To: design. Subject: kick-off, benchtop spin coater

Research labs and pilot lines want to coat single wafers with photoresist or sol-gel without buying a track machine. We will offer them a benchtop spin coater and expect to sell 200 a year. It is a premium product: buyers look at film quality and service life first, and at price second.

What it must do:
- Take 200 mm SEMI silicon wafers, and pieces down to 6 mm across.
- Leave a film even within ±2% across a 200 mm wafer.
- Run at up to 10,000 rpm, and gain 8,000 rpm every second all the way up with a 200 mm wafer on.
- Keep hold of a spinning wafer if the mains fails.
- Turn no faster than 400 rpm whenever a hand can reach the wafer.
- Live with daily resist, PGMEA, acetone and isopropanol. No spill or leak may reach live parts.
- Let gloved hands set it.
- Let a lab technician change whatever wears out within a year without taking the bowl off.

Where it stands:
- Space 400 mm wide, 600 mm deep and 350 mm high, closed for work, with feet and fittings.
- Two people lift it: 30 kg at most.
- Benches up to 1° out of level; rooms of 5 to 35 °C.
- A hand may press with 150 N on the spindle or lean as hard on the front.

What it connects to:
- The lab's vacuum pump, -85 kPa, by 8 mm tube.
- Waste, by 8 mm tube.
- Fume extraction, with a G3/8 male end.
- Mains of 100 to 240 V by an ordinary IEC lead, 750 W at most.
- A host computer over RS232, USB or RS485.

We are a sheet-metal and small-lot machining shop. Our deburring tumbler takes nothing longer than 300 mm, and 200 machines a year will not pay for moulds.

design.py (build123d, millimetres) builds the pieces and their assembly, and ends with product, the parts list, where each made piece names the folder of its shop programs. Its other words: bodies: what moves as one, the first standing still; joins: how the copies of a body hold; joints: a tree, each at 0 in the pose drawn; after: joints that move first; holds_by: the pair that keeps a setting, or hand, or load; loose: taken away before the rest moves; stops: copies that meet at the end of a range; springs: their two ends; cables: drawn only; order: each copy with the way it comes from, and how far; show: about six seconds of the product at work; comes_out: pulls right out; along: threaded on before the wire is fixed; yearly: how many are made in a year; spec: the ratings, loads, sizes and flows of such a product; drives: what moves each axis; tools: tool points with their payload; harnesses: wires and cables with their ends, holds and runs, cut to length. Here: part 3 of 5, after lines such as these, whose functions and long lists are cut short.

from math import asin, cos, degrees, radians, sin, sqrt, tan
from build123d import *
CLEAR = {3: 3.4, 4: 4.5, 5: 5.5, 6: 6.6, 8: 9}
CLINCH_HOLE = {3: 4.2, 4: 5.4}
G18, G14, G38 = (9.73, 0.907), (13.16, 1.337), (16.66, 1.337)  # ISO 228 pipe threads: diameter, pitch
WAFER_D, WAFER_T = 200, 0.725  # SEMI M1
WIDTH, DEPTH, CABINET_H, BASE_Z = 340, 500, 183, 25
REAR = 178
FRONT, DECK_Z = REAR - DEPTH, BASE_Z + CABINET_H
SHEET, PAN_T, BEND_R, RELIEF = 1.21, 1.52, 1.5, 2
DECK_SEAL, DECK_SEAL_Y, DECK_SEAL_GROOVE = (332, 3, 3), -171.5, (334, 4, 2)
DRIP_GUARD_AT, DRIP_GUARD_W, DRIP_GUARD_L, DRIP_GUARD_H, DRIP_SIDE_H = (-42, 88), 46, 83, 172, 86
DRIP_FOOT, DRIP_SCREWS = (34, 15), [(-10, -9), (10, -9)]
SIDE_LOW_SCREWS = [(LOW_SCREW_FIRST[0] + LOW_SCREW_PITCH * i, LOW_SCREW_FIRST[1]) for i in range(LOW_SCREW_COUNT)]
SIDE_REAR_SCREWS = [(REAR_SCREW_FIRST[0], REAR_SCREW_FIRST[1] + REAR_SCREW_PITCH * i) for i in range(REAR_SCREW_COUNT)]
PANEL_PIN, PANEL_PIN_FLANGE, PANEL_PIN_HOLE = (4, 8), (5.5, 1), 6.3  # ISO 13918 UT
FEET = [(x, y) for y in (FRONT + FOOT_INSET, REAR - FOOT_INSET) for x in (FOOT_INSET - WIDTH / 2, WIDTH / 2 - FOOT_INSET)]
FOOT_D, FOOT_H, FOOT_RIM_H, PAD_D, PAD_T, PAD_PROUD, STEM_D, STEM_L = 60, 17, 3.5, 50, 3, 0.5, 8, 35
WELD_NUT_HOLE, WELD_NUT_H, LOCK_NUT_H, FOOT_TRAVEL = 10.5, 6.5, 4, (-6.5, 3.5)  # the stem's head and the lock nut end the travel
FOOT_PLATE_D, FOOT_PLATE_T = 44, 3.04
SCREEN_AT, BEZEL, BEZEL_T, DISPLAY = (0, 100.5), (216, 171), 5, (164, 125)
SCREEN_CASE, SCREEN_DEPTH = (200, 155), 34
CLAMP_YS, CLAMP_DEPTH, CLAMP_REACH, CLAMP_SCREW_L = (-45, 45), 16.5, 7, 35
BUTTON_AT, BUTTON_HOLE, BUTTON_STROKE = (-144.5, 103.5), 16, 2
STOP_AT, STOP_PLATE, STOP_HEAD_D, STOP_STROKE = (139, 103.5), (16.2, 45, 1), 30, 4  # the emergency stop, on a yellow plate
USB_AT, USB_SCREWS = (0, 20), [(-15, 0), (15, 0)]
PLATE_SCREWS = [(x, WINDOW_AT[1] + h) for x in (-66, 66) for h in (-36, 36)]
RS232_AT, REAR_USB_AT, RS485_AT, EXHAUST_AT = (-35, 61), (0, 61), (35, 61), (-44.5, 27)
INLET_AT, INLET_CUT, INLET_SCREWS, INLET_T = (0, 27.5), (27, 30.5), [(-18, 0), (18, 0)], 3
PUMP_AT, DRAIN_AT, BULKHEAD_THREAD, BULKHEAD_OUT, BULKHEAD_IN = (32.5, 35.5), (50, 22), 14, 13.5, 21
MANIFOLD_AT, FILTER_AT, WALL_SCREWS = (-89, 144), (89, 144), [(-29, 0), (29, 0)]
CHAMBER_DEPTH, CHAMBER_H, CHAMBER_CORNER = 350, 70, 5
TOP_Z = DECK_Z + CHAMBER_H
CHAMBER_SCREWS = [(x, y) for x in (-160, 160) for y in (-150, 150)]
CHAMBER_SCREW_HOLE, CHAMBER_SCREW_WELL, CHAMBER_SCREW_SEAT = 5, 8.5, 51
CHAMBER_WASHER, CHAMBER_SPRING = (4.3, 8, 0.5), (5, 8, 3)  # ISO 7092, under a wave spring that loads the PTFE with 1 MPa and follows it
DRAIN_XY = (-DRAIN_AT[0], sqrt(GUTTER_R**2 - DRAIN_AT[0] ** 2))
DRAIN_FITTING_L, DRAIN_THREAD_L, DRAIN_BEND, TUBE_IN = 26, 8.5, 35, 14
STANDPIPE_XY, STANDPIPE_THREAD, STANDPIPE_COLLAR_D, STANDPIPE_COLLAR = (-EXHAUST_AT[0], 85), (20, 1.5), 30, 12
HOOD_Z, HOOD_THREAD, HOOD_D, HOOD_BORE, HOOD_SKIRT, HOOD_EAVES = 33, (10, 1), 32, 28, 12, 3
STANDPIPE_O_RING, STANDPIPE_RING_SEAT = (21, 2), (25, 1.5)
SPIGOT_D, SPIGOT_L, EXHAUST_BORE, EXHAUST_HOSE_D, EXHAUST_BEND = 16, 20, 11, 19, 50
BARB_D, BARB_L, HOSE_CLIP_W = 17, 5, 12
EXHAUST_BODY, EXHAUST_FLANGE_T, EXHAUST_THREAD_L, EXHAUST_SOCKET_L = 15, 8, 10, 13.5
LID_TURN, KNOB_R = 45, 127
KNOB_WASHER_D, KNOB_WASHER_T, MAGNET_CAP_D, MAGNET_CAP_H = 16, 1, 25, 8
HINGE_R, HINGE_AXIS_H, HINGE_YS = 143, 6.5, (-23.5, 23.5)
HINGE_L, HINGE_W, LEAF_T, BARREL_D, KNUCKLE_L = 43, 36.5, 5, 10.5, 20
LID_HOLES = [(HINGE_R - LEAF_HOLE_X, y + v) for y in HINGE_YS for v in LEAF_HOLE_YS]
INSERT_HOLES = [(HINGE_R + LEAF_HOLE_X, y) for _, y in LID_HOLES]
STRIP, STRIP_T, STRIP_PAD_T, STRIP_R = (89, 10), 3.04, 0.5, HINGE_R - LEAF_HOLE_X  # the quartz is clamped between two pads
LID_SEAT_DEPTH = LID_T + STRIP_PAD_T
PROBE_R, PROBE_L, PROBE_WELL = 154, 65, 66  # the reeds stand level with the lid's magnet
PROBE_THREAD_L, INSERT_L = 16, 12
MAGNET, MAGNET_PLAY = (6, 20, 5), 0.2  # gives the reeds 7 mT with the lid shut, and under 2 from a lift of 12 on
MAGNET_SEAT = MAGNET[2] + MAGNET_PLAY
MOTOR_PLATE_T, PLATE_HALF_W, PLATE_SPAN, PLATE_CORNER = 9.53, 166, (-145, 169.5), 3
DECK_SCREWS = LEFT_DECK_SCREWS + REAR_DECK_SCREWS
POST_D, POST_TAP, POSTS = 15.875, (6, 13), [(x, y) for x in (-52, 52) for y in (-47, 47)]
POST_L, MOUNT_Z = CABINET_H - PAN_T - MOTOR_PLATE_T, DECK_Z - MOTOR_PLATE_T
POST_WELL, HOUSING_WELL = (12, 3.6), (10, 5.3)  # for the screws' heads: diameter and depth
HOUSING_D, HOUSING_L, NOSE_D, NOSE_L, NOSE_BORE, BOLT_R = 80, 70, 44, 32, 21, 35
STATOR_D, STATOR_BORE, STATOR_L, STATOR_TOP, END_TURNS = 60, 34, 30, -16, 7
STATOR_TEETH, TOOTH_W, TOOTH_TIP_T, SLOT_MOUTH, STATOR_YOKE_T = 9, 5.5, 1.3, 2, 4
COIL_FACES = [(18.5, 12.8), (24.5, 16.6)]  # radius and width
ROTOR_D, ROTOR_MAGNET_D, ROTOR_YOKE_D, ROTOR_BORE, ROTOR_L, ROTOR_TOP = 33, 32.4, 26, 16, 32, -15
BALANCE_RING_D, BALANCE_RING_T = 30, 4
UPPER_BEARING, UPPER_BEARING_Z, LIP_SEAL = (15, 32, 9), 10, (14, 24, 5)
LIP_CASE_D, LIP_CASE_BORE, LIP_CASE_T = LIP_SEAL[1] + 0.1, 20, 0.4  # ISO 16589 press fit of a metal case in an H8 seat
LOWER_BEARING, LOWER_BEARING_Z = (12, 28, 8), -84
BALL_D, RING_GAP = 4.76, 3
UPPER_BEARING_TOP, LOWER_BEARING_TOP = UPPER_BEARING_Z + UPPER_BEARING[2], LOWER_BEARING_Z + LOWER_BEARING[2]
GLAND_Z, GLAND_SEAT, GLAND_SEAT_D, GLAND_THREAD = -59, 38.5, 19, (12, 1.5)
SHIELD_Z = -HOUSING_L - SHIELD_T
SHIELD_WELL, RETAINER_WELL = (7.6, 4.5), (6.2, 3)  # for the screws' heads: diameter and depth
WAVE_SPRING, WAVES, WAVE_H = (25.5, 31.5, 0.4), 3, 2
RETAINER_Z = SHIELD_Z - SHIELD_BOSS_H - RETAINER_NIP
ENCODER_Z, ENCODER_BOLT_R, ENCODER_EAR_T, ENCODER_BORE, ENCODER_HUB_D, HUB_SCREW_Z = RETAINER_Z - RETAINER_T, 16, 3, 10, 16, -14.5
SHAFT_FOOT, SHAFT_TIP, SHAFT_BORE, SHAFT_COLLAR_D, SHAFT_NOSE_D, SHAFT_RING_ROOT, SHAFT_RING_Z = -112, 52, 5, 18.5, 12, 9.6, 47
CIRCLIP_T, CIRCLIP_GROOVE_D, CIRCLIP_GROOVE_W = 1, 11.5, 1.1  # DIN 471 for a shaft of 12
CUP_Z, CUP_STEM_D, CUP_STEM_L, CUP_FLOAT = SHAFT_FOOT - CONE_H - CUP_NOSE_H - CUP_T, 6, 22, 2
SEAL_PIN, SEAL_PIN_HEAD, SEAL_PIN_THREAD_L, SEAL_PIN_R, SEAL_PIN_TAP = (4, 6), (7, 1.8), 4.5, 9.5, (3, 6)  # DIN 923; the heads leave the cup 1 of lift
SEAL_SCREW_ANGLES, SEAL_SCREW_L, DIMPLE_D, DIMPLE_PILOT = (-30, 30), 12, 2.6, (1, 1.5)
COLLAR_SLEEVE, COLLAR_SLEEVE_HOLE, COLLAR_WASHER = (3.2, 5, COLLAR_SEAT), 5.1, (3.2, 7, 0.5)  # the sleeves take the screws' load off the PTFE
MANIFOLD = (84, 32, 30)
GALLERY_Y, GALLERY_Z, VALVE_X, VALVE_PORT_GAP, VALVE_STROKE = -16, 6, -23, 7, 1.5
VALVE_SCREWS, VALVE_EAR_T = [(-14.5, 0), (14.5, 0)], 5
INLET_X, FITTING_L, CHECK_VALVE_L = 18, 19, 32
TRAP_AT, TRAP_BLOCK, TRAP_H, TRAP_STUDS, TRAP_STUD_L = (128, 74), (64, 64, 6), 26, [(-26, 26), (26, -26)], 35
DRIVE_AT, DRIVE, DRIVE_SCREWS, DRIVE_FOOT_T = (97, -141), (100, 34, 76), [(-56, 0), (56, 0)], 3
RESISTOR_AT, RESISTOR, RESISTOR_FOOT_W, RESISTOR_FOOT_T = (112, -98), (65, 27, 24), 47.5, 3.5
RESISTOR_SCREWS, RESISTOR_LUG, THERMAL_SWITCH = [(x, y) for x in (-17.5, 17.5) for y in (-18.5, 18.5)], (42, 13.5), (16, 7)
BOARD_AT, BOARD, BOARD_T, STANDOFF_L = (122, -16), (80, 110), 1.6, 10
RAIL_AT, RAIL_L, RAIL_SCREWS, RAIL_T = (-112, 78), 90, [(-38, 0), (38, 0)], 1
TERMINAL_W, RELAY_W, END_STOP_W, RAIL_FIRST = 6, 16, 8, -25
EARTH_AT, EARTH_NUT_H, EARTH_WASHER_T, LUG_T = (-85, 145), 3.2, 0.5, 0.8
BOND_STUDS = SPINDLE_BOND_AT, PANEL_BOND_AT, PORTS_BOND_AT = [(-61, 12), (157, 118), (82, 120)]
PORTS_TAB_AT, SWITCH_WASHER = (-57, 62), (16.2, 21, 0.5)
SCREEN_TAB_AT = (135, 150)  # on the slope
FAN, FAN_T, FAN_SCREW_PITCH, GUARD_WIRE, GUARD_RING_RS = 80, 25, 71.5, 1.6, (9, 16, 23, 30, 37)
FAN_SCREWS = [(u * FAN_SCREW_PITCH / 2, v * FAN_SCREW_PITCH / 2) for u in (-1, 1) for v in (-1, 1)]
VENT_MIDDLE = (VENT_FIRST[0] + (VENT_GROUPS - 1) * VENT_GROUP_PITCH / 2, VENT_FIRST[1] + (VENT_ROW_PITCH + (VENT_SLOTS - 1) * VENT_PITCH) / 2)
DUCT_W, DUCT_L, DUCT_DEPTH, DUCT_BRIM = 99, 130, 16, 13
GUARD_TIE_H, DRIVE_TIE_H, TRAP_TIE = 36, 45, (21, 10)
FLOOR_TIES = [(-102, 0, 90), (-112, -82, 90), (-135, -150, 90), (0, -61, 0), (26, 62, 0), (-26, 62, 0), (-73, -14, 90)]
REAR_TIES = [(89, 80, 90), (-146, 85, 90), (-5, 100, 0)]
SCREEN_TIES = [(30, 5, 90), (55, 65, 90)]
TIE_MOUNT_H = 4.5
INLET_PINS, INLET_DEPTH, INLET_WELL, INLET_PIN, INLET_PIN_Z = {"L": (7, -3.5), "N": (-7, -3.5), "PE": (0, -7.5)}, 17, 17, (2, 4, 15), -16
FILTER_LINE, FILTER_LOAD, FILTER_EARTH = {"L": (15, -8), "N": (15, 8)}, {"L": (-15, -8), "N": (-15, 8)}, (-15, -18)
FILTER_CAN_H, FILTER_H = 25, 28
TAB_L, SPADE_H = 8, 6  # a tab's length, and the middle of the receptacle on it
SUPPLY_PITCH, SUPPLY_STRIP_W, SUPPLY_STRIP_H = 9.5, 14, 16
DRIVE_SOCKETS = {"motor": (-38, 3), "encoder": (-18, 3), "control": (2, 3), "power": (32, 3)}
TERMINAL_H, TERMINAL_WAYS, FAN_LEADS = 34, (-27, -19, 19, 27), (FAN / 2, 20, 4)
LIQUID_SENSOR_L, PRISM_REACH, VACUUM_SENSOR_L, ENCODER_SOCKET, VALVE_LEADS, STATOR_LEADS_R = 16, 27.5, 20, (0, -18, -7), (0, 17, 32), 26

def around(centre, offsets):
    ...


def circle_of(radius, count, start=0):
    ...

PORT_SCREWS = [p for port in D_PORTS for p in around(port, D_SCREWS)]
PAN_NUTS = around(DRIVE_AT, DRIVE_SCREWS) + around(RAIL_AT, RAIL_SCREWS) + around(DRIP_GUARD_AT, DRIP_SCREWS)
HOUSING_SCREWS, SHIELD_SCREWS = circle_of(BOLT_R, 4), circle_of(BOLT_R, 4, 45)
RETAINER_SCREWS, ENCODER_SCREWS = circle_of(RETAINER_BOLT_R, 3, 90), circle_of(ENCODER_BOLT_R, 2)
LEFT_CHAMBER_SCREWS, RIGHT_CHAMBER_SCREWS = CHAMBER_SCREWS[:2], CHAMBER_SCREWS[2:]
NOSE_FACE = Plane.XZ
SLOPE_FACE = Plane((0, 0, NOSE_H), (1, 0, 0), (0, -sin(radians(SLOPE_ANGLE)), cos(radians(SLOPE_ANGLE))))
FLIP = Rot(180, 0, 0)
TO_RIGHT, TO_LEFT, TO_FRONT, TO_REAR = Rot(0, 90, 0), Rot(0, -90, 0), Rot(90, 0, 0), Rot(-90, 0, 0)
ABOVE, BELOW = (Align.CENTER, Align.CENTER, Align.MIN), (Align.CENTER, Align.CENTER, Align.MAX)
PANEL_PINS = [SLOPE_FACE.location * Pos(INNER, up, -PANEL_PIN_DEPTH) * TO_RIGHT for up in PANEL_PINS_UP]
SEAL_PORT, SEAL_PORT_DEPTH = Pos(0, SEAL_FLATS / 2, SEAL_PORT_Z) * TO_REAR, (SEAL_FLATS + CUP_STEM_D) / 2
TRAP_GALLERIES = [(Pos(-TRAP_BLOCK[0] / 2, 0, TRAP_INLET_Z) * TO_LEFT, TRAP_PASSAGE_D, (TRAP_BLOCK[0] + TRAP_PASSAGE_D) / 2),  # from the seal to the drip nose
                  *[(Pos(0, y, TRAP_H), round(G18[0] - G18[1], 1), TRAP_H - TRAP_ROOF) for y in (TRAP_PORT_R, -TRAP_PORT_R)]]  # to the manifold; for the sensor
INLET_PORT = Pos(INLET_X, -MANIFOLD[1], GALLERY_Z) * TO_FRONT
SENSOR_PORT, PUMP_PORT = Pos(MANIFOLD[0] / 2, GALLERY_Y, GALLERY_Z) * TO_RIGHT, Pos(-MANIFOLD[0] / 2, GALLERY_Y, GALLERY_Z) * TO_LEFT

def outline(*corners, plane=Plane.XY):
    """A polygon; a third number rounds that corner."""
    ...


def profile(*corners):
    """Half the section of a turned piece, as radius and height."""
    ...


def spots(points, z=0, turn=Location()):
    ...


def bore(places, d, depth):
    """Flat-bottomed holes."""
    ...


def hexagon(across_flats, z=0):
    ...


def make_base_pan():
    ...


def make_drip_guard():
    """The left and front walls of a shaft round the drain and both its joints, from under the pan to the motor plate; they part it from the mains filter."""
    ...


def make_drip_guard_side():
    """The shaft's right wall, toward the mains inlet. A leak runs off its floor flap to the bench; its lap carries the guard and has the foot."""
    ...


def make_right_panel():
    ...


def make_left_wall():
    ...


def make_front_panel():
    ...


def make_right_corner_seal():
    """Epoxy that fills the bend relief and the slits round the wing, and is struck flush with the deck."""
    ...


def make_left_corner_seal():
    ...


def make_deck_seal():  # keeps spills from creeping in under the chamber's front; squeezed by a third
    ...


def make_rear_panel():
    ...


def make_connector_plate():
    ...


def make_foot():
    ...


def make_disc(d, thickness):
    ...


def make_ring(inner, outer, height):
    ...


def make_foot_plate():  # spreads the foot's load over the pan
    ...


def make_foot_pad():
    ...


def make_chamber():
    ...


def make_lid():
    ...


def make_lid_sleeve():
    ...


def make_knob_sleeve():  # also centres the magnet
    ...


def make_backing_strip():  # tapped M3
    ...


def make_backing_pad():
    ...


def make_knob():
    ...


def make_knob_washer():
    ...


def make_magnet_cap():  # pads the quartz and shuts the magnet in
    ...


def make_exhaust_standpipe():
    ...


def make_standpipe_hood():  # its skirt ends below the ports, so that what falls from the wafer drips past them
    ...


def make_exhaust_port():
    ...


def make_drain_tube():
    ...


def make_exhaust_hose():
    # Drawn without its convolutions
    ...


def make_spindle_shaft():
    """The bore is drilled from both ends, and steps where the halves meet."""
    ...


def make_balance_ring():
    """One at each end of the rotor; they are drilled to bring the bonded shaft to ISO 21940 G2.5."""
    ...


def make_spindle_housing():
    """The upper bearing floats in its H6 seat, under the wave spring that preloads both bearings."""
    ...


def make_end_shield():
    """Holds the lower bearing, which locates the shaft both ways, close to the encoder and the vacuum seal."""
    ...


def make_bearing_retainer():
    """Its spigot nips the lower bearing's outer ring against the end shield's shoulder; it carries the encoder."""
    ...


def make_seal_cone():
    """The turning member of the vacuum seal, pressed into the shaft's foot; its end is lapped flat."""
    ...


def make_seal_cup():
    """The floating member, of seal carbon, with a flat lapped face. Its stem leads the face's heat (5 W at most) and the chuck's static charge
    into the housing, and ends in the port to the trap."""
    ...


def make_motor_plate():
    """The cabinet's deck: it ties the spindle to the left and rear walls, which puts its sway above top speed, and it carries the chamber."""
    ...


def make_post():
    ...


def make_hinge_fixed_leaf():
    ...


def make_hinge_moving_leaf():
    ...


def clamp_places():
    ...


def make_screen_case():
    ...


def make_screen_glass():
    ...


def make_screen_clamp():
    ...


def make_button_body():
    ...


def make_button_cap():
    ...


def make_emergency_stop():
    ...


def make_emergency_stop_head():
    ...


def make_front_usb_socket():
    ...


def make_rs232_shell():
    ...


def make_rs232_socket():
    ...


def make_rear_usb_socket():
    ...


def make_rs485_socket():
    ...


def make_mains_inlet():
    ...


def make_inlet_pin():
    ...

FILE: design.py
def make_bulkhead_union():
    with BuildPart() as union:
        revolve(profile((0, BULKHEAD_OUT), (7.5, BULKHEAD_OUT, 1.5), (7.5, 0), (BULKHEAD_THREAD / 2, 0),
                        (BULKHEAD_THREAD / 2, -17), (5.2, -17), (5.2, -19), (6.3, -19), (6.3, -BULKHEAD_IN), (0, -BULKHEAD_IN)), Axis.Z)
        add(make_nut(6, 17, 4))
        bore([Pos(0, 0, BULKHEAD_OUT)], 10.4, 5)
        bore([Pos(0, 0, BULKHEAD_OUT), Pos(0, 0, -BULKHEAD_IN) * FLIP], 8, TUBE_IN)
        bore([Pos(0, 0, BULKHEAD_OUT)], 6, BULKHEAD_OUT + BULKHEAD_IN)
    return union.part


def make_release_collar():
    with BuildPart() as collar:
        revolve(profile((4.1, -4), (5.2, -4), (5.2, 1.2), (7, 1.2), (7, 3.5, 0.6), (4.1, 3.5)), Axis.Z)
    return collar.part


# ---- Bought units inside
def make_fitting(thread, tube, across_flats, length=FITTING_L, thread_l=6):
    with BuildPart() as fitting:
        revolve(profile((0, -thread_l), (thread[0] / 2, -thread_l), (thread[0] / 2, 0), (tube / 2 + 2.5, 0), (tube / 2 + 2.5, length - 3), (tube / 2 + 1, length - 3),
                        (tube / 2 + 1, length - 1.5), (tube / 2 + 2.5, length - 1.5), (tube / 2 + 2.5, length), (0, length)), Axis.Z)
        extrude(hexagon(across_flats), 6)
        bore([Pos(0, 0, length)], tube, TUBE_IN)
        bore([Pos(0, 0, length)], tube - 2, length + thread_l)
    return fitting.part


def make_check_valve():  # keeps the chuck's vacuum if the pump stops; drawn without its flap
    return make_fitting(G18, 8, 14, CHECK_VALVE_L)


def make_port_sensor(length):
    """A sensor that screws into a G1/8 port."""
    with BuildPart() as sensor:
        revolve(profile((0, -6), (G18[0] / 2, -6), (G18[0] / 2, 0), (6.5, 0), (6.5, length, 1.5), (0, length)), Axis.Z)
        extrude(hexagon(14), 6)
    return sensor.part


def make_liquid_sensor():
    with BuildPart() as sensor:
        add(make_port_sensor(LIQUID_SENSOR_L))
        revolve(profile((0, 0), (3.5, 0), (3.5, 3.5 - PRISM_REACH), (0, -PRISM_REACH)), Axis.Z)
    return sensor.part


def make_lid_switch():
    with BuildPart() as switch:
        revolve(profile((0, -PROBE_L), (3, -PROBE_L, 1), (3, -PROBE_THREAD_L - 1), (4, -PROBE_THREAD_L), (4, 8), (0, 8)), Axis.Z)
        extrude(hexagon(13), 4)
    return switch.part


def make_hose_clip():
    with BuildPart() as clip:
        add(make_ring(EXHAUST_HOSE_D, EXHAUST_HOSE_D + 1.6, HOSE_CLIP_W))
        with PolarLocations(EXHAUST_HOSE_D / 2 + 3.2, 2, -25, 100):
            Box(5.6, 0.8, HOSE_CLIP_W, align=ABOVE)
    return clip.part


def make_valve_body():
    """Three ways: pump under the plunger, chuck beside it, vent through the core. Without current the vent is shut and the wafer stays held."""
    with BuildPart() as body:
        Box(36, 22, VALVE_EAR_T, align=ABOVE)
        with BuildSketch():
            RectangleRounded(22, 22, 2)
        extrude(amount=44)
        with Locations(VALVE_LEADS):
            Box(14, 6, 14, align=(Align.CENTER, Align.MAX, Align.CENTER))
        with Locations((0, 0, 44)):
            Cylinder(6, 6, align=ABOVE)
        revolve(profile((0, 0), (1.5, 0), (1.5, 6), (2.5, 6), (3, 4), (9, 4), (9, 9), (5, 9), (5, 30), (3, 30), (2.5, 26 + VALVE_STROKE),
                        (1, 26 + VALVE_STROKE), (1, 50), (0, 50)), Axis.Z, mode=Mode.SUBTRACT)
        bore([Pos(VALVE_PORT_GAP, 0, 4)], 3, 4)
        bore(spots(VALVE_SCREWS, VALVE_EAR_T), CLEAR[3], VALVE_EAR_T)
    return body.part


def make_valve_plunger():
    with BuildPart() as plunger:
        with BuildSketch(Plane.XY.offset(6 + VALVE_STROKE)):
            Circle(4.95)
            Rectangle(10, 7.5, mode=Mode.INTERSECT)
        extrude(amount=20)
    return plunger.part


def make_motor_stator():
    inner, yoke = STATOR_BORE / 2, STATOR_D / 2 - STATOR_YOKE_T
    with BuildPart() as stator:
        with BuildSketch():
            Circle(STATOR_D / 2 - 0.02)
            Circle(yoke, mode=Mode.SUBTRACT)
            Circle(inner + TOOTH_TIP_T)
            with PolarLocations(inner, STATOR_TEETH, -90):
                Rectangle(yoke - inner, TOOTH_W, align=(Align.MIN, Align.CENTER))
            with PolarLocations(inner, STATOR_TEETH, 90):
                Rectangle(4 * TOOTH_TIP_T, SLOT_MOUTH, mode=Mode.SUBTRACT)
            Circle(inner, mode=Mode.SUBTRACT)
        extrude(amount=-STATOR_L)
    return stator.part


def make_motor_winding():
    """A coil round each tooth, and the ring that links them in star."""
    foot = -STATOR_L - END_TURNS
    with BuildPart() as coil:
        for radius, width in COIL_FACES:
            with BuildSketch(Plane.YZ.offset(radius)):
                RectangleRounded(width, STATOR_L + 2 * END_TURNS, 5)
        loft()
        Box(STATOR_D, TOOTH_W, STATOR_L, mode=Mode.SUBTRACT)
    with BuildPart() as winding:
        revolve(profile((20, foot + 1), (24, foot + 1), (24, foot - 2), (20, foot - 2)), Axis.Z)
        with Locations((0, 0, -STATOR_L / 2)):
            with PolarLocations(0, STATOR_TEETH, -90):
                add(coil.part)
        with Locations((0, 3 - STATOR_LEADS_R, foot - 1)):  # the leads leave here, in line with the gland
            Box(10, 6, 8, align=BELOW)
    return winding.part


def make_wave_spring():
    """Its crests are drawn 0.15 into the housing and the bearing."""
    inner, outer, t = WAVE_SPRING
    swing, count = (WAVE_H - t) / 2 + 0.15, 8 * WAVES
    heights = [(WAVE_H - t) / 2 + swing * cos(radians(360 * WAVES * i / count)) for i in range(count)]
    with BuildPart() as spring:
        with BuildLine():
            rims = [Spline([(x, y, z) for (x, y), z in zip(circle_of(d / 2, count), heights)], periodic=True) for d in (inner, outer)]
        add(Solid.extrude(Face.make_surface_from_curves(*[rim.edge() for rim in rims]), (0, 0, t)))
    return spring.part


def make_lip_seal_case():
    """Rolled shut over the PTFE, which would shrink and creep out of a press fit of its own."""
    rim, outer, height, t = LIP_CASE_BORE / 2, LIP_CASE_D / 2, LIP_SEAL[2], LIP_CASE_T
    with BuildPart() as case:
        revolve(profile((rim, 0), (outer - 0.3, 0), (outer, 0.6), (outer, height), (rim, height), (rim, height - t), (outer - t, height - t),
                        (outer - t, t), (rim, t)), Axis.Z)
    return case.part


def make_lip_seal():
    """Its flat face is flush with the housing's nose, so that nothing stands on it; the lip, 0.5 smaller when free, is drawn as it sits."""
    lip, outer, height = LIP_SEAL[0] / 2, LIP_CASE_D / 2 - LIP_CASE_T, LIP_SEAL[2]
    with BuildPart() as seal:
        revolve(profile((lip + 2.5, 0), (outer, 0), (outer, height), (lip, height), (lip, height - 1), (lip + 2.5, height - 1)), Axis.Z)
        add(make_lip_seal_case(), mode=Mode.SUBTRACT)
    return seal.part


def make_circlip():
    inner, width, lug = CIRCLIP_GROOVE_D / 2, 1.8, 3.3
    with BuildPart() as clip:
        with BuildSketch():
            with Locations((0, 0.4)):
                Circle(inner + width - 0.4)
            with Locations((0, -inner)):
                RectangleRounded(7.6, 2 * lug, 1.5)
                Rectangle(1, 2 * lug, mode=Mode.SUBTRACT)
            with Locations((0, 0.2 - inner - lug / 2)):
                with GridLocations(4.3, 0, 2, 1):
                    Circle(0.85, mode=Mode.SUBTRACT)
            Circle(inner, mode=Mode.SUBTRACT)
        extrude(amount=-CIRCLIP_T)
    return clip.part


def make_encoder_head():
    with BuildPart() as head:
        with BuildSketch():
            SlotCenterToCenter(2 * ENCODER_BOLT_R, 8)
        extrude(amount=-ENCODER_EAR_T)
        Cylinder(12.5, 12, align=BELOW)
        with Locations(ENCODER_SOCKET):
            Box(13, 8, 6, align=(Align.CENTER, Align.MIN, Align.CENTER))
        bore([Pos()], ENCODER_HUB_D + 0.8, 12)
        bore(spots(ENCODER_SCREWS), CLEAR[3], ENCODER_EAR_T)
    return head.part


def make_encoder_hub():
    with BuildPart() as hub:
        revolve(profile((ENCODER_BORE / 2, -1), (ENCODER_HUB_D / 2, -1), (ENCODER_HUB_D / 2, -17), (ENCODER_BORE / 2, -17)), Axis.Z)
        bore([Pos(ENCODER_HUB_D / 2, 0, HUB_SCREW_Z) * TO_RIGHT], 3, 5)
    return hub.part


def make_gland():
    with BuildPart() as gland:
        revolve(profile((3.25, -8), (6, -8), (6, 5.5), (8.35, 5.5), (8.35, 16), (6, 22), (3.25, 22)), Axis.Z)
        extrude(hexagon(15), 3.5)
        bore([Pos(0, 0, 3.5)], 6.5, 3.5)
    return gland.part


def make_supply(size, screws, terminal_ends):
    length, width, height = size
    with BuildPart() as supply:
        Box(*size, align=ABOVE)
        for way in terminal_ends:
            with Locations((way * (length - SUPPLY_STRIP_W) / 2, 0, SUPPLY_STRIP_H / 2)):
                Box(SUPPLY_STRIP_W, width, height, align=ABOVE, mode=Mode.SUBTRACT)
                Box(SUPPLY_STRIP_W, 5 * SUPPLY_PITCH, SUPPLY_STRIP_H / 2, align=ABOVE)
                with GridLocations(0, SUPPLY_PITCH, 1, 6):
                    Box(SUPPLY_STRIP_W, 1.2, 15, align=ABOVE)
        with Locations((0, 0, height)):
            with GridLocations(0, 8, 1, 9):
                Box(length - 44, 3, 1, align=BELOW, mode=Mode.SUBTRACT)
        bore(spots(screws, 0, FLIP), 3, 6)
    return supply.part


def make_servo_drive():
    length, width, height = DRIVE
    with BuildPart() as drive:
        Box(length + 24, width, DRIVE_FOOT_T, align=ABOVE)
        Box(*DRIVE, align=ABOVE)
        with Locations((0, -width / 2, 10)):
            with GridLocations(8, 0, 11, 1):
                Box(5, 12, height, align=ABOVE, mode=Mode.SUBTRACT)
        for name, mouth in (("motor", (15.5, 12, 8)), ("encoder", (11.4, 4.4, 3)), ("control", (18, 4.7, 4.5)), ("power", (20.5, 12, 8))):
            with Locations((*DRIVE_SOCKETS[name], height)):
                Box(*mouth, align=BELOW, mode=Mode.SUBTRACT)
        bore(spots(DRIVE_SCREWS, DRIVE_FOOT_T), CLEAR[4], DRIVE_FOOT_T)
    return drive.part


def make_brake_resistor():
    (length, _, height), (lug_x, lug_z) = RESISTOR, RESISTOR_LUG
    with BuildPart() as resistor:
        Box(*RESISTOR, align=ABOVE)
        chamfer(resistor.edges().filter_by(Axis.X).group_by(Axis.Z)[-1], 4)
        Box(length, RESISTOR_FOOT_W, RESISTOR_FOOT_T, align=ABOVE)
        with Locations((0, 0, lug_z)):
            Box(2 * lug_x + 4, 1, 3, align=BELOW)
        with Locations((0, 0, height)):
            add(make_disc(*THERMAL_SWITCH))
        bore(spots(RESISTOR_SCREWS, RESISTOR_FOOT_T), CLEAR[4], RESISTOR_FOOT_T)
    return resistor.part


def make_mains_filter():
    with BuildPart() as can:
        with BuildSketch():
            SlotOverall(68, 14)
        extrude(amount=1)
        with BuildSketch():
            RectangleRounded(45, 45, 3)
        extrude(amount=FILTER_CAN_H)
        with Locations((*FILTER_EARTH, FILTER_CAN_H)):
            Box(6.3, 0.8, TAB_L, align=ABOVE)
        bore(spots(WALL_SCREWS, 1), CLEAR[3], 1)
    return can.part


def make_filter_header():
    """Insulates the tabs from the earthed can."""
    with BuildPart() as header:
        with BuildSketch():
            RectangleRounded(43, 26, 2)
        extrude(amount=FILTER_CAN_H - FILTER_H)
        with Locations(*FILTER_LINE.values(), *FILTER_LOAD.values()):
            Box(6.3, 0.8, TAB_L, align=ABOVE)
    return header.part


def rail_section():
    """EN 60715 top hat, 35 x 7.5."""
    half = [(13.5, 0), (13.5, 6.5), (17.5, 6.5), (17.5, 7.5), (12.5, 7.5), (12.5, RAIL_T)]
    return outline(*half, *[(-u, v) for u, v in reversed(half)], plane=Plane.YZ)


def make_rail():
    with BuildPart() as rail:
        extrude(rail_section(), RAIL_L / 2, both=True)
        bore(spots(RAIL_SCREWS, RAIL_T), CLEAR[4], RAIL_T)
    return rail.part


def make_rail_module(width, length, shoulder, height):
    half = [(17.5, 4.5), (length / 2, 4.5), (length / 2, shoulder), (14, shoulder), (14, height)]
    with BuildPart() as module:
        extrude(outline((17.5, 7.5), (17.5, 6.5), (16.8, 6.5), *half, *[(-u, v) for u, v in reversed(half)], (-16.8, 6.5), (-17.5, 6.5), (-17.5, 7.5), plane=Plane.YZ), width)
    return module.part


def make_tie_mount():
    with BuildPart() as mount:
        Box(19, 19, 1.5, align=ABOVE)
        Box(10, 6, TIE_MOUNT_H, align=ABOVE)
        with Locations((0, 0, 1.5)):
            Box(4.5, 6, 1.8, align=ABOVE, mode=Mode.SUBTRACT)
    return mount.part


def make_fan():
    with BuildPart() as fan:
        with BuildSketch():
            RectangleRounded(FAN, FAN, 4)
            Circle(FAN / 2 - 2, mode=Mode.SUBTRACT)
        extrude(amount=FAN_T)
        for angle in (45, 135):
            Box(FAN - 2, 4, 3, rotation=(0, 0, angle), align=ABOVE)
        Cylinder(16, 4, align=ABOVE)
        Cylinder(12, 20, align=ABOVE)
        bore(spots(FAN_SCREWS, FAN_T), CLEAR[4], FAN_T)
    return fan.part

def make_fan_rotor():
    with BuildPart() as rotor:
        with Locations((0, 0, 14)):
            with PolarLocations(25, 7):
                Box(22, 19, 1.2, rotation=(50, 0, 0))
        revolve(profile((0, 20.1), (12.1, 20.1), (12.1, 4.5), (16, 4.5), (16, 24, 2), (0, 24)), Axis.Z)
    return rotor.part


def make_fan_guard():
    with BuildPart() as guard:
        with BuildSketch():
            for radius in reversed(GUARD_RING_RS):
                Circle(radius + GUARD_WIRE / 2)
                Circle(radius - GUARD_WIRE / 2, mode=Mode.SUBTRACT)
            with PolarLocations(GUARD_RING_RS[0], 4, 45):
                Rectangle(FAN_SCREW_PITCH / sqrt(2) - GUARD_RING_RS[0], GUARD_WIRE, align=(Align.MIN, Align.CENTER))
            with Locations(*FAN_SCREWS):
                Circle(CLEAR[4] / 2 + GUARD_WIRE)
                Circle(CLEAR[4] / 2, mode=Mode.SUBTRACT)
        extrude(amount=GUARD_WIRE)
    return guard.part


def make_earth_tab():
    """DIN 46244 tab 6.3 x 0.8 on a foot for spot welding."""
    with BuildPart() as tab:
        extrude(outline((-0.4, 0, 1.6), (12, 0), (12, 0.8), (0.4, 0.8, 0.8), (0.4, TAB_L + 2), (-0.4, TAB_L + 2), plane=Plane.YZ), 3.15, both=True)
    return tab.part


def make_wafer():
    with BuildPart() as wafer:
        with BuildSketch():
            Circle(WAFER_D / 2)
            with Locations((0, -WAFER_D / 2 - 1)):  # notch, 90 degrees and 1 deep
                RegularPolygon(2, 4, mode=Mode.SUBTRACT)
        extrude(amount=WAFER_T)
    return wafer.part


# ---- Standard parts
def make_cap_screw(d, length):
    head, key = {3: (5.5, 2.5), 4: (7, 3), 5: (8.5, 4), 8: (13, 6)}[d]
    with BuildPart() as screw:
        revolve(profile((0, -length), (0.4 * d, -length), (d / 2, 0.1 * d - length), (d / 2, 0), (head / 2, 0), (head / 2, d, 0.1 * d), (0, d)), Axis.Z)
        extrude(hexagon(key, d), -0.55 * d, mode=Mode.SUBTRACT)
    return screw.part


def make_button_screw(d, length):
    head, key = {3: (5.7, 2), 4: (7.6, 2.5), 6: (10.5, 4)}[d]
    with BuildPart() as screw:
        with BuildSketch(Plane.XZ):
            with BuildLine():
                crown, rim = (0.62 * key, 0.55 * d), (head / 2, 0.08 * d)
                Polyline(crown, (0, 0.55 * d), (0, -length), (0.4 * d, -length), (d / 2, 0.1 * d - length), (d / 2, 0), (head / 2, 0), rim)
                RadiusArc(rim, crown, -d)
            make_face()
        revolve(axis=Axis.Z)
        extrude(hexagon(key, 0.55 * d), -0.33 * d, mode=Mode.SUBTRACT)
    return screw.part


def make_countersunk_screw(length):
    with BuildPart() as screw:
        revolve(profile((0, -length), (1.2, -length), (1.5, 0.3 - length), (1.5, -1.86), (3.36, 0), (0, 0)), Axis.Z)
        extrude(hexagon(2), -1.3, mode=Mode.SUBTRACT)
    return screw.part


def make_thumb_screw(d, length):
    with BuildPart() as screw:
        revolve(profile((0, -length), (0.4 * d, -length), (d / 2, 0.1 * d - length), (d / 2, 0), (2 * d, 0, 0.4), (2 * d, 3.5, 0.4), (0, 3.5)), Axis.Z)
    return screw.part


def make_set_screw(d, length):
    with BuildPart() as screw:
        revolve(profile((0, -length), (0.4 * d, -length), (d / 2, 0.1 * d - length), (d / 2, 0), (0, 0)), Axis.Z)
        extrude(hexagon(d / 2), -0.4 * d, mode=Mode.SUBTRACT)
    return screw.part


def make_cone_point_screw(d, length):
    """Its origin is where the point is as wide as a dimple's mouth."""
    flat = DIMPLE_PILOT[0] / 2
    tip = flat - DIMPLE_D / 2
    with BuildPart() as screw:
        revolve(profile((0, tip), (flat, tip), (d / 2, (d - DIMPLE_D) / 2), (d / 2, tip + length), (0, tip + length)), Axis.Z)
        extrude(hexagon(d / 2, tip + length), -0.6 * d, mode=Mode.SUBTRACT)
    return screw.part


def make_seal_pin():
    (d, length), (head, head_h) = SEAL_PIN, SEAL_PIN_HEAD
    thread, top = SEAL_PIN_TAP[0] / 2, length + head_h
    with BuildPart() as screw:
        revolve(profile((0, -SEAL_PIN_THREAD_L), (thread, -SEAL_PIN_THREAD_L), (thread, 0), (d / 2, 0), (d / 2, length), (head / 2, length), (head / 2, top, 0.4),
                        (0, top)), Axis.Z)
        with Locations((0, 0, top)):
            Box(head + 1, 0.8, head_h / 2, align=BELOW, mode=Mode.SUBTRACT)
    return screw.part


def make_nut(d, across_flats, height):
    flat, corner, bevel = across_flats / 2, 0.6 * across_flats, 0.06 * across_flats
    with BuildPart() as nut:
        extrude(hexagon(across_flats), height)
        revolve(profile((d / 2, 0), (flat - 0.1, 0), (corner, bevel), (corner, height - bevel), (flat - 0.1, height), (d / 2, height)), Axis.Z, mode=Mode.INTERSECT)
    return nut.part


def make_weld_nut():
    with BuildPart() as nut:
        extrude(hexagon(14), WELD_NUT_H)
        Cylinder(WELD_NUT_HOLE / 2 - 0.05, 1.2, align=BELOW)
        bore([Pos(0, 0, WELD_NUT_H)], 8, 8)
    return nut.part


def make_weld_pin():
    (d, length), (flange_d, flange_t) = PANEL_PIN, PANEL_PIN_FLANGE
    with BuildPart() as pin:
        revolve(profile((0, 0), (flange_d / 2, 0), (flange_d / 2, -flange_t), (d / 2, -flange_t), (d / 2, -length, 0.5), (0, -length)), Axis.Z)
    return pin.part


def make_clinch_nut(d):
    body, height = {3: (6.3, 1.5), 4: (7.9, 2)}[d]
    with BuildPart() as nut:
        revolve(profile((d / 2, -0.9), (CLINCH_HOLE[d] / 2, -0.9), (CLINCH_HOLE[d] / 2, 0), (body / 2, 0), (body / 2, height), (d / 2, height)), Axis.Z)
    return nut.part


def make_pin(d, length):
    bevel = 0.1 * d
    with BuildPart() as pin:
        revolve(profile((0, 0), (d / 2 - bevel, 0), (d / 2, bevel), (d / 2, length - bevel), (d / 2 - bevel, length), (0, length)), Axis.Z)
    return pin.part


def make_inner_ring(bearing, play=0):
    inner, outer, width = bearing
    track = (inner + outer) / 2
    with BuildPart() as ring:
        add(make_ring(inner, track - RING_GAP + 2 * play, width))
        with Locations((0, 0, width / 2)):
            Torus(track / 2, BALL_D / 2 - play, mode=Mode.SUBTRACT)
    return ring.part


def make_outer_ring(bearing):  # drawn as one with the shields and the row of balls
    with BuildPart() as ring:
        add(make_ring(*bearing))
        add(make_inner_ring(bearing, play=0.08), mode=Mode.SUBTRACT)
    return ring.part


def make_o_ring(inner, cord):
    with BuildPart() as ring:
        Torus((inner + cord) / 2, cord / 2)
    return ring.part


# ---- Where the modules stand
CABINET, FLOOR, DECK, MOUNT = Pos(0, 0, BASE_Z), Pos(0, 0, BASE_Z + PAN_T), Pos(0, 0, DECK_Z), Pos(0, 0, MOUNT_Z)
FRONT_EDGE = Pos(0, FRONT, BASE_Z)
NOSE, SLOPE = FRONT_EDGE * NOSE_FACE.location, FRONT_EDGE * SLOPE_FACE.location
SCREEN, BUTTON, STOP = SLOPE * Pos(*SCREEN_AT), SLOPE * Pos(*BUTTON_AT), SLOPE * Pos(*STOP_AT)
RIGHT_SIDE, LEFT_SIDE = Pos(WIDTH / 2, 0, BASE_Z) * Plane.YZ.location, Pos(-WIDTH / 2, 0, BASE_Z) * Plane.YZ.location
BACK = Plane((0, REAR, BASE_Z), (-1, 0, 0), (0, 1, 0)).location
PORTS = BACK * Pos(0, 0, -SHEET)
LID = Pos(0, 0, TOP_Z) * Rot(0, 0, LID_TURN)
OVER_LID, UNDER_LID = LID * Pos(0, 0, -STRIP_PAD_T), LID * Pos(0, 0, -LID_SEAT_DEPTH)
BLOCK = Pos(-MANIFOLD_AT[0], REAR - SHEET, BASE_Z + MANIFOLD_AT[1])
VALVE, SEAL_OUTLET = BLOCK * Pos(VALVE_X, GALLERY_Y, -MANIFOLD[2] / 2) * FLIP, MOUNT * SEAL_PORT
MANIFOLD_INLET, PUMP_OUTLET, VACUUM_SENSOR = BLOCK * INLET_PORT, BLOCK * PUMP_PORT, BLOCK * SENSOR_PORT
TRAP = FLOOR * Pos(*TRAP_AT)
TRAP_INLET, TRAP_OUTLET, LIQUID_SENSOR = [TRAP * port for port, _, _ in TRAP_GALLERIES]
GUARD, BRAKE = CABINET * Pos(*DRIP_GUARD_AT), FLOOR * Pos(*RESISTOR_AT)
DUCT = LEFT_SIDE * Pos(*VENT_MIDDLE, SHEET + DUCT_DEPTH)
FAN_OUTLET = DUCT * Pos(0, 0, FAN_T) * Rot(0, 180, 0)
PANEL_TAB = RIGHT_SIDE * Pos(PANEL_BOND_AT[1], VENT_MIDDLE[1], -SHEET) * FLIP
PORTS_TAB = PORTS * Pos(*PORTS_TAB_AT, -SHEET) * FLIP
SCREEN_TAB = SLOPE * Pos(*SCREEN_TAB_AT, -SHEET) * FLIP
ROTOR = MOUNT * Pos(0, 0, ROTOR_TOP - ROTOR_L)
RAIL = FLOOR * Pos(*RAIL_AT)
TERMINALS = RAIL * Pos(RAIL_FIRST + END_STOP_W, 0)
FILTER = PORTS * Pos(*FILTER_AT) * Rot(0, 180, 0)
LID_SWITCH = LID * Pos(-PROBE_R, 0, -CHAMBER_H) * FLIP
DRIVE_TOP = FLOOR * Pos(*DRIVE_AT, DRIVE[2])
CHUCK = MOUNT * Pos(0, 0, SHAFT_TIP)
TIE_MOUNTS = [("Drip guard side-1", GUARD * Pos(0, 0, GUARD_TIE_H) * TO_FRONT),
              *[("Base pan-1", FLOOR * Pos(x, y) * Rot(0, 0, heading)) for x, y, heading in FLOOR_TIES],
              *[("Rear panel-1", PORTS * Pos(x, y) * Rot(0, 0, heading) * FLIP) for x, y, heading in REAR_TIES],
              *[("Touchscreen case-1", SCREEN * Pos(x, y, -SCREEN_DEPTH) * Rot(0, 0, heading) * FLIP) for x, y, heading in SCREEN_TIES],
              ("Servo drive-1", FLOOR * Pos(DRIVE_AT[0] + DRIVE[0] / 2, DRIVE_AT[1], DRIVE_TIE_H) * Plane.YZ.location),
              ("Trap head-1", TRAP * Pos(*TRAP_TIE, TRAP_H) * Rot(0, 0, 90))]

if __name__ == "__main__":
    clinch_m3, clinch_m4, weld_nut = make_clinch_nut(3), make_clinch_nut(4), make_weld_nut()
    button_m3x6, button_m3x8, button_m4x8 = make_button_screw(3, 6), make_button_screw(3, 8), make_button_screw(4, 8)
    button_m4x6, button_m6x12, button_m6x16 = make_button_screw(4, 6), make_button_screw(6, 12), make_button_screw(6, 16)
    cap_m3x8, cap_m3x12, cap_m3x20, trap_stud = make_cap_screw(3, 8), make_cap_screw(3, 12), make_cap_screw(3, 20), make_disc(4, TRAP_STUD_L)
    cap_m4x10, cap_m4x16, cap_m4x30, cap_m4x65 = make_cap_screw(4, 10), make_cap_screw(4, 16), make_cap_screw(4, 30), make_cap_screw(4, 65)
    cap_m5x14, clamp_screw, inlet_pin = make_cap_screw(5, 14), make_thumb_screw(4, CLAMP_SCREW_L), make_inlet_pin()
    bonding_stud, toothed_washer, chamber_washer = make_disc(4, 10), make_ring(4.3, 8, EARTH_WASHER_T), make_ring(*CHAMBER_WASHER)
    sunk_m3x8, sunk_m3x14 = make_countersunk_screw(8), make_countersunk_screw(14)
    nut_m3, lock_nut, bulkhead_nut = make_nut(3, 5.5, 2.4), make_nut(8, 13, LOCK_NUT_H), make_nut(BULKHEAD_THREAD, 17, 4)
    foot, foot_pad, foot_stem, post, standoff = make_foot(), make_foot_pad(), make_cap_screw(8, STEM_L), make_post(), make_ring(3, CLINCH_HOLE[3], STANDOFF_L)
    fixed_leaf, moving_leaf, insert, backing_pad = make_hinge_fixed_leaf(), make_hinge_moving_leaf(), make_ring(3, 6, INSERT_L), make_backing_pad()
    screen_clamp, hose_clip, fitting, lid_sleeve = make_screen_clamp(), make_hose_clip(), make_fitting(G18, 6, 13), make_lid_sleeve()
    bulkhead, release_collar, nut_m4, tie_mount = make_bulkhead_union(), make_release_collar(), make_nut(4, 7, EARTH_NUT_H), make_tie_mount()
    foot_plate, weld_pin, earth_tab, chamber_spring = make_foot_plate(), make_weld_pin(), make_earth_tab(), make_ring(*CHAMBER_SPRING)
    collar_sleeve, collar_washer, balance_ring = make_ring(*COLLAR_SLEEVE), make_ring(*COLLAR_WASHER), make_balance_ring()
    seal_pin, seal_screw = make_seal_pin(), make_cone_point_screw(3, SEAL_SCREW_L)
    terminal, end_stop = make_rail_module(TERMINAL_W, 64, TERMINAL_H, 38), make_rail_module(END_STOP_W, 44, 22, 34)

    assembly = Compound(children=[
        CABINET * make_base_pan(),  # Base pan-1
        GUARD * make_drip_guard(),  # Drip guard-1
        GUARD * make_drip_guard_side(),  # Drip guard side-1
        *[GUARD * p * button_m4x6 for p in spots(DRIP_SCREWS, PAN_T + SHEET)],  # Drip guard screw
        LEFT_SIDE * make_left_wall(),  # Left wall-1
        RIGHT_SIDE * make_right_panel(),  # Right panel-1
        FRONT_EDGE * make_front_panel(),  # Front panel-1
        FRONT_EDGE * make_left_corner_seal(),  # Left corner seal-1
        FRONT_EDGE * make_right_corner_seal(),  # Right corner seal-1
        DECK * Pos(0, DECK_SEAL_Y) * make_deck_seal(),  # Deck seal-1
        *[FRONT_EDGE * p * weld_pin for p in PANEL_PINS],  # Panel pin
        BACK * make_rear_panel(),  # Rear panel-1
        *[RIGHT_SIDE * p * clinch_m3 for p in spots(SIDE_LOW_SCREWS, -SHEET - PAN_T, FLIP)],  # Rim nut
        *[RIGHT_SIDE * p * clinch_m3 for p in spots(SIDE_REAR_SCREWS, -2 * SHEET, FLIP)],  # Rear flange nut
        *[RIGHT_SIDE * p * button_m3x6 for p in spots(SIDE_LOW_SCREWS + SIDE_REAR_SCREWS)],  # Side screw
        *[DECK * p * clinch_m4 for p in spots(LEFT_CHAMBER_SCREWS, -SHEET, FLIP)],  # Deck nut
        *[CABINET * p * clinch_m4 for p in spots(PAN_NUTS, 0, FLIP)],  # Pan nut
        *[FLOOR * p * foot_plate for p in spots(FEET)],  # Foot plate
        *[FLOOR * p * weld_nut for p in spots(FEET, FOOT_PLATE_T)],  # Weld nut
        *[p * foot for p in spots(FEET, PAD_PROUD)],  # Foot
        *[p * foot_pad for p in spots(FEET)],  # Foot pad
        *[FLOOR * p * foot_stem for p in spots(FEET, FOOT_PLATE_T + WELD_NUT_H - FOOT_TRAVEL[0])],  # Foot stem
        *[CABINET * p * lock_nut for p in spots(FEET, 0, FLIP)],  # Foot lock nut

        SCREEN * make_screen_case(),  # Touchscreen case-1
        SCREEN * make_screen_glass(),  # Touchscreen display-1
        *[SCREEN * p * Pos(0, 0, -CLAMP_DEPTH) * screen_clamp for p in clamp_places()],  # Screen clamp
        *[SCREEN * p * Pos(CLAMP_REACH, 0, -SHEET - CLAMP_SCREW_L) * FLIP * clamp_screw for p in clamp_places()],  # Screen clamp screw
        BUTTON * make_button_body(),  # Power switch-1
        BUTTON * make_button_cap(),  # Power button-1
        BUTTON * Pos(0, 0, -SHEET) * FLIP * make_ring(*SWITCH_WASHER),  # Power switch washer-1
        BUTTON * Pos(0, 0, -SHEET - SWITCH_WASHER[2]) * FLIP * make_nut(BUTTON_HOLE, 19, 3),  # Power switch nut-1
        STOP * make_ring(*STOP_PLATE),  # Emergency stop plate-1
        STOP * make_emergency_stop(),  # Emergency stop-1
        STOP * make_emergency_stop_head(),  # Emergency stop head-1
        STOP * Pos(0, 0, -SHEET) * FLIP * make_nut(BUTTON_HOLE, 19, 3),  # Emergency stop nut-1
        NOSE * Pos(*USB_AT) * make_front_usb_socket(),  # Front USB socket-1
        *[NOSE * p * button_m3x6 for p in spots(around(USB_AT, USB_SCREWS))],  # USB screw

        PORTS * make_connector_plate(),  # Connector plate-1
        *[PORTS * p * clinch_m3 for p in spots(PLATE_SCREWS + around(INLET_AT, INLET_SCREWS), -SHEET, FLIP)],  # Plate nut
        *[BACK * p * button_m3x6 for p in spots(PLATE_SCREWS)],  # Plate screw
        PORTS * Pos(*RS232_AT) * make_rs232_socket(),  # RS232 socket-1
        PORTS * Pos(*RS232_AT) * make_rs232_shell(),  # RS232 shell-1
        PORTS * Pos(*REAR_USB_AT) * make_rear_usb_socket(),  # Rear USB socket-1
        PORTS * Pos(*RS485_AT) * make_rs485_socket(),  # RS485 socket-1
        PORTS * Pos(*EXHAUST_AT) * make_exhaust_port(),  # Exhaust port-1
        *[PORTS * p * button_m3x8 for p in spots(PORT_SCREWS)],  # Port screw
        PORTS * Pos(*INLET_AT) * make_mains_inlet(),  # Mains inlet-1
        *[PORTS * p * inlet_pin for p in spots(around(INLET_AT, INLET_PINS.values()), INLET_PIN_Z)],  # Inlet pin
        *[PORTS * p * sunk_m3x8 for p in spots(around(INLET_AT, INLET_SCREWS), INLET_T)],  # Inlet screw
        *[PORTS * p * bulkhead for p in spots([PUMP_AT, DRAIN_AT])],  # Bulkhead union
        *[PORTS * p * release_collar for p in spots([PUMP_AT, DRAIN_AT], BULKHEAD_OUT)],  # Release collar
        *[PORTS * p * bulkhead_nut for p in spots([PUMP_AT, DRAIN_AT], -SHEET, FLIP)],  # Bulkhead nut

        DECK * make_chamber(),  # Chamber-1
        *[DECK * p * chamber_washer for p in spots(CHAMBER_SCREWS, CHAMBER_SCREW_SEAT)],  # Chamber washer
        *[DECK * p * chamber_spring for p in spots(CHAMBER_SCREWS, CHAMBER_SCREW_SEAT + CHAMBER_WASHER[2])],  # Chamber spring
        *[DECK * p * cap_m4x65 for p in spots(CHAMBER_SCREWS, CHAMBER_SCREW_SEAT + CHAMBER_WASHER[2] + CHAMBER_SPRING[2])],  # Chamber screw
        DECK * Pos(*DRAIN_XY) * FLIP * make_fitting(G14, 8, 17, DRAIN_FITTING_L, DRAIN_THREAD_L),  # Drain fitting-1
        DECK * Pos(*DRAIN_XY, TUBE_IN - DRAIN_FITTING_L) * make_drain_tube(),  # Drain tube-1
        DECK * Pos(*STANDPIPE_XY) * make_exhaust_standpipe(),  # Exhaust standpipe-1
        DECK * Pos(*STANDPIPE_XY, HOOD_Z) * make_standpipe_hood(),  # Standpipe hood-1
        DECK * Pos(*STANDPIPE_XY, STANDPIPE_RING_SEAT[1] / 2) * make_o_ring(*STANDPIPE_O_RING),  # Standpipe O-ring-1
        DECK * Pos(*STANDPIPE_XY, -STANDPIPE_COLLAR) * make_exhaust_hose(),  # Exhaust hose-1
        DECK * Pos(*STANDPIPE_XY, -STANDPIPE_COLLAR - HOSE_CLIP_W - 2) * hose_clip,  # Hose clip-1
        PORTS * Pos(*EXHAUST_AT, -SHEET - EXHAUST_BODY - HOSE_CLIP_W - 2) * Rot(0, 0, 180) * hose_clip,  # Hose clip-2
        LID_SWITCH * make_lid_switch(),  # Lid switch-1
        *[LID * p * insert for p in spots(INSERT_HOLES, 0, FLIP)],  # Hinge insert
        *[LID * Pos(HINGE_R, y) * fixed_leaf for y in HINGE_YS],  # Hinge fixed leaf
        *[LID * Pos(HINGE_R, y) * moving_leaf for y in HINGE_YS],  # Hinge moving leaf
        *[LID * p * sunk_m3x14 for p in spots(INSERT_HOLES, LEAF_T)],  # Hinge screw
        OVER_LID * make_lid(),  # Lid-1
        *[UNDER_LID * p * lid_sleeve for p in spots(LID_HOLES)],  # Lid sleeve
        *[LID * p * sunk_m3x14 for p in spots(LID_HOLES, LEAF_T)],  # Lid screw
        *[face * Pos(STRIP_R, 0, -STRIP_PAD_T) * backing_pad for face in (UNDER_LID, LID)],  # Backing pad
        UNDER_LID * Pos(STRIP_R, 0, -STRIP_PAD_T - STRIP_T) * make_backing_strip(),  # Backing strip-1
        UNDER_LID * Pos(-KNOB_R, 0, -MAGNET_SEAT) * make_knob_sleeve(),  # Knob sleeve-1
        OVER_LID * Pos(-KNOB_R, 0) * make_knob_washer(),  # Knob washer-1
        OVER_LID * Pos(-KNOB_R, 0, KNOB_WASHER_T) * make_knob(),  # Knob-1
        UNDER_LID * Pos(-KNOB_R, 0, -MAGNET_SEAT) * make_ring(*MAGNET),  # Lid magnet-1
        UNDER_LID * Pos(-KNOB_R, 0) * make_magnet_cap(),  # Magnet cap-1
        UNDER_LID * Pos(-KNOB_R, 0, -MAGNET_CAP_H) * FLIP * make_button_screw(4, 20),  # Knob screw-1

        *[FLOOR * p * post for p in spots(POSTS)],  # Post
        *[CABINET * p * button_m6x12 for p in spots(POSTS, 0, FLIP)],  # Post foot screw
        MOUNT * make_motor_plate(),  # Motor plate-1
        *[MOUNT * p * button_m6x16 for p in spots(POSTS, MOTOR_PLATE_T - POST_WELL[1])],  # Post head screw
        *[DECK * p * button_m4x8 for p in spots(DECK_SCREWS)],  # Deck screw
        MOUNT * make_spindle_housing(),  # Spindle housing-1
        *[MOUNT * p * cap_m5x14 for p in spots(HOUSING_SCREWS, MOTOR_PLATE_T - HOUSING_WELL[1])],  # Housing screw
        MOUNT * Pos(0, 0, STATOR_TOP) * make_motor_stator(),  # Motor stator-1
        MOUNT * Pos(0, 0, STATOR_TOP) * make_motor_winding(),  # Motor winding-1
        ROTOR * make_ring(ROTOR_BORE, ROTOR_YOKE_D, ROTOR_L),  # Motor rotor-1
        ROTOR * make_ring(ROTOR_YOKE_D, ROTOR_MAGNET_D, ROTOR_L),  # Rotor magnet-1
        ROTOR * make_ring(ROTOR_MAGNET_D, ROTOR_D, ROTOR_L),  # Rotor sleeve-1
        *[ROTOR * Pos(0, 0, z) * balance_ring for z in (ROTOR_L, -BALANCE_RING_T)],  # Balance ring
        MOUNT * Pos(0, -GLAND_SEAT, GLAND_Z) * TO_FRONT * make_gland(),  # Motor gland-1
        MOUNT * make_spindle_shaft(),  # Spindle shaft-1
        MOUNT * Pos(0, 0, UPPER_BEARING_Z) * make_inner_ring(UPPER_BEARING),  # Upper bearing inner ring-1
        MOUNT * Pos(0, 0, UPPER_BEARING_Z) * make_outer_ring(UPPER_BEARING),  # Upper bearing outer ring-1
        MOUNT * Pos(0, 0, UPPER_BEARING_TOP) * make_wave_spring(),  # Wave spring-1
        MOUNT * Pos(0, 0, NOSE_L - LIP_SEAL[2]) * make_lip_seal(),  # Lip seal-1
        MOUNT * Pos(0, 0, NOSE_L - LIP_SEAL[2]) * make_lip_seal_case(),  # Lip seal case-1
        MOUNT * Pos(0, 0, SHIELD_Z) * make_end_shield(),  # End shield-1
        *[MOUNT * p * cap_m4x16 for p in spots(SHIELD_SCREWS, SHIELD_Z + SHIELD_WELL[1], FLIP)],  # Shield screw
        MOUNT * Pos(0, 0, LOWER_BEARING_Z) * make_inner_ring(LOWER_BEARING),  # Lower bearing inner ring-1
        MOUNT * Pos(0, 0, LOWER_BEARING_Z) * make_outer_ring(LOWER_BEARING),  # Lower bearing outer ring-1
        MOUNT * Pos(0, 0, LOWER_BEARING_Z) * make_circlip(),  # Shaft circlip-1
        MOUNT * Pos(0, 0, RETAINER_Z) * make_bearing_retainer(),  # Bearing retainer-1
        *[MOUNT * p * cap_m3x8 for p in spots(RETAINER_SCREWS, ENCODER_Z + RETAINER_WELL[1], FLIP)],  # Retainer screw
        MOUNT * Pos(0, 0, ENCODER_Z) * make_encoder_head(),  # Encoder head-1
        MOUNT * Pos(0, 0, ENCODER_Z) * make_encoder_hub(),  # Encoder hub-1
        MOUNT * Pos(ENCODER_HUB_D / 2, 0, ENCODER_Z + HUB_SCREW_Z) * TO_RIGHT * make_set_screw(3, 3),  # Hub set screw-1
        *[MOUNT * p * cap_m3x8 for p in spots(ENCODER_SCREWS, ENCODER_Z - ENCODER_EAR_T, FLIP)],  # Encoder screw
        MOUNT * Pos(0, 0, SHAFT_FOOT) * make_seal_cone(),  # Seal cone-1
        MOUNT * Pos(0, 0, CUP_Z) * make_seal_cup(),  # Seal cup-1
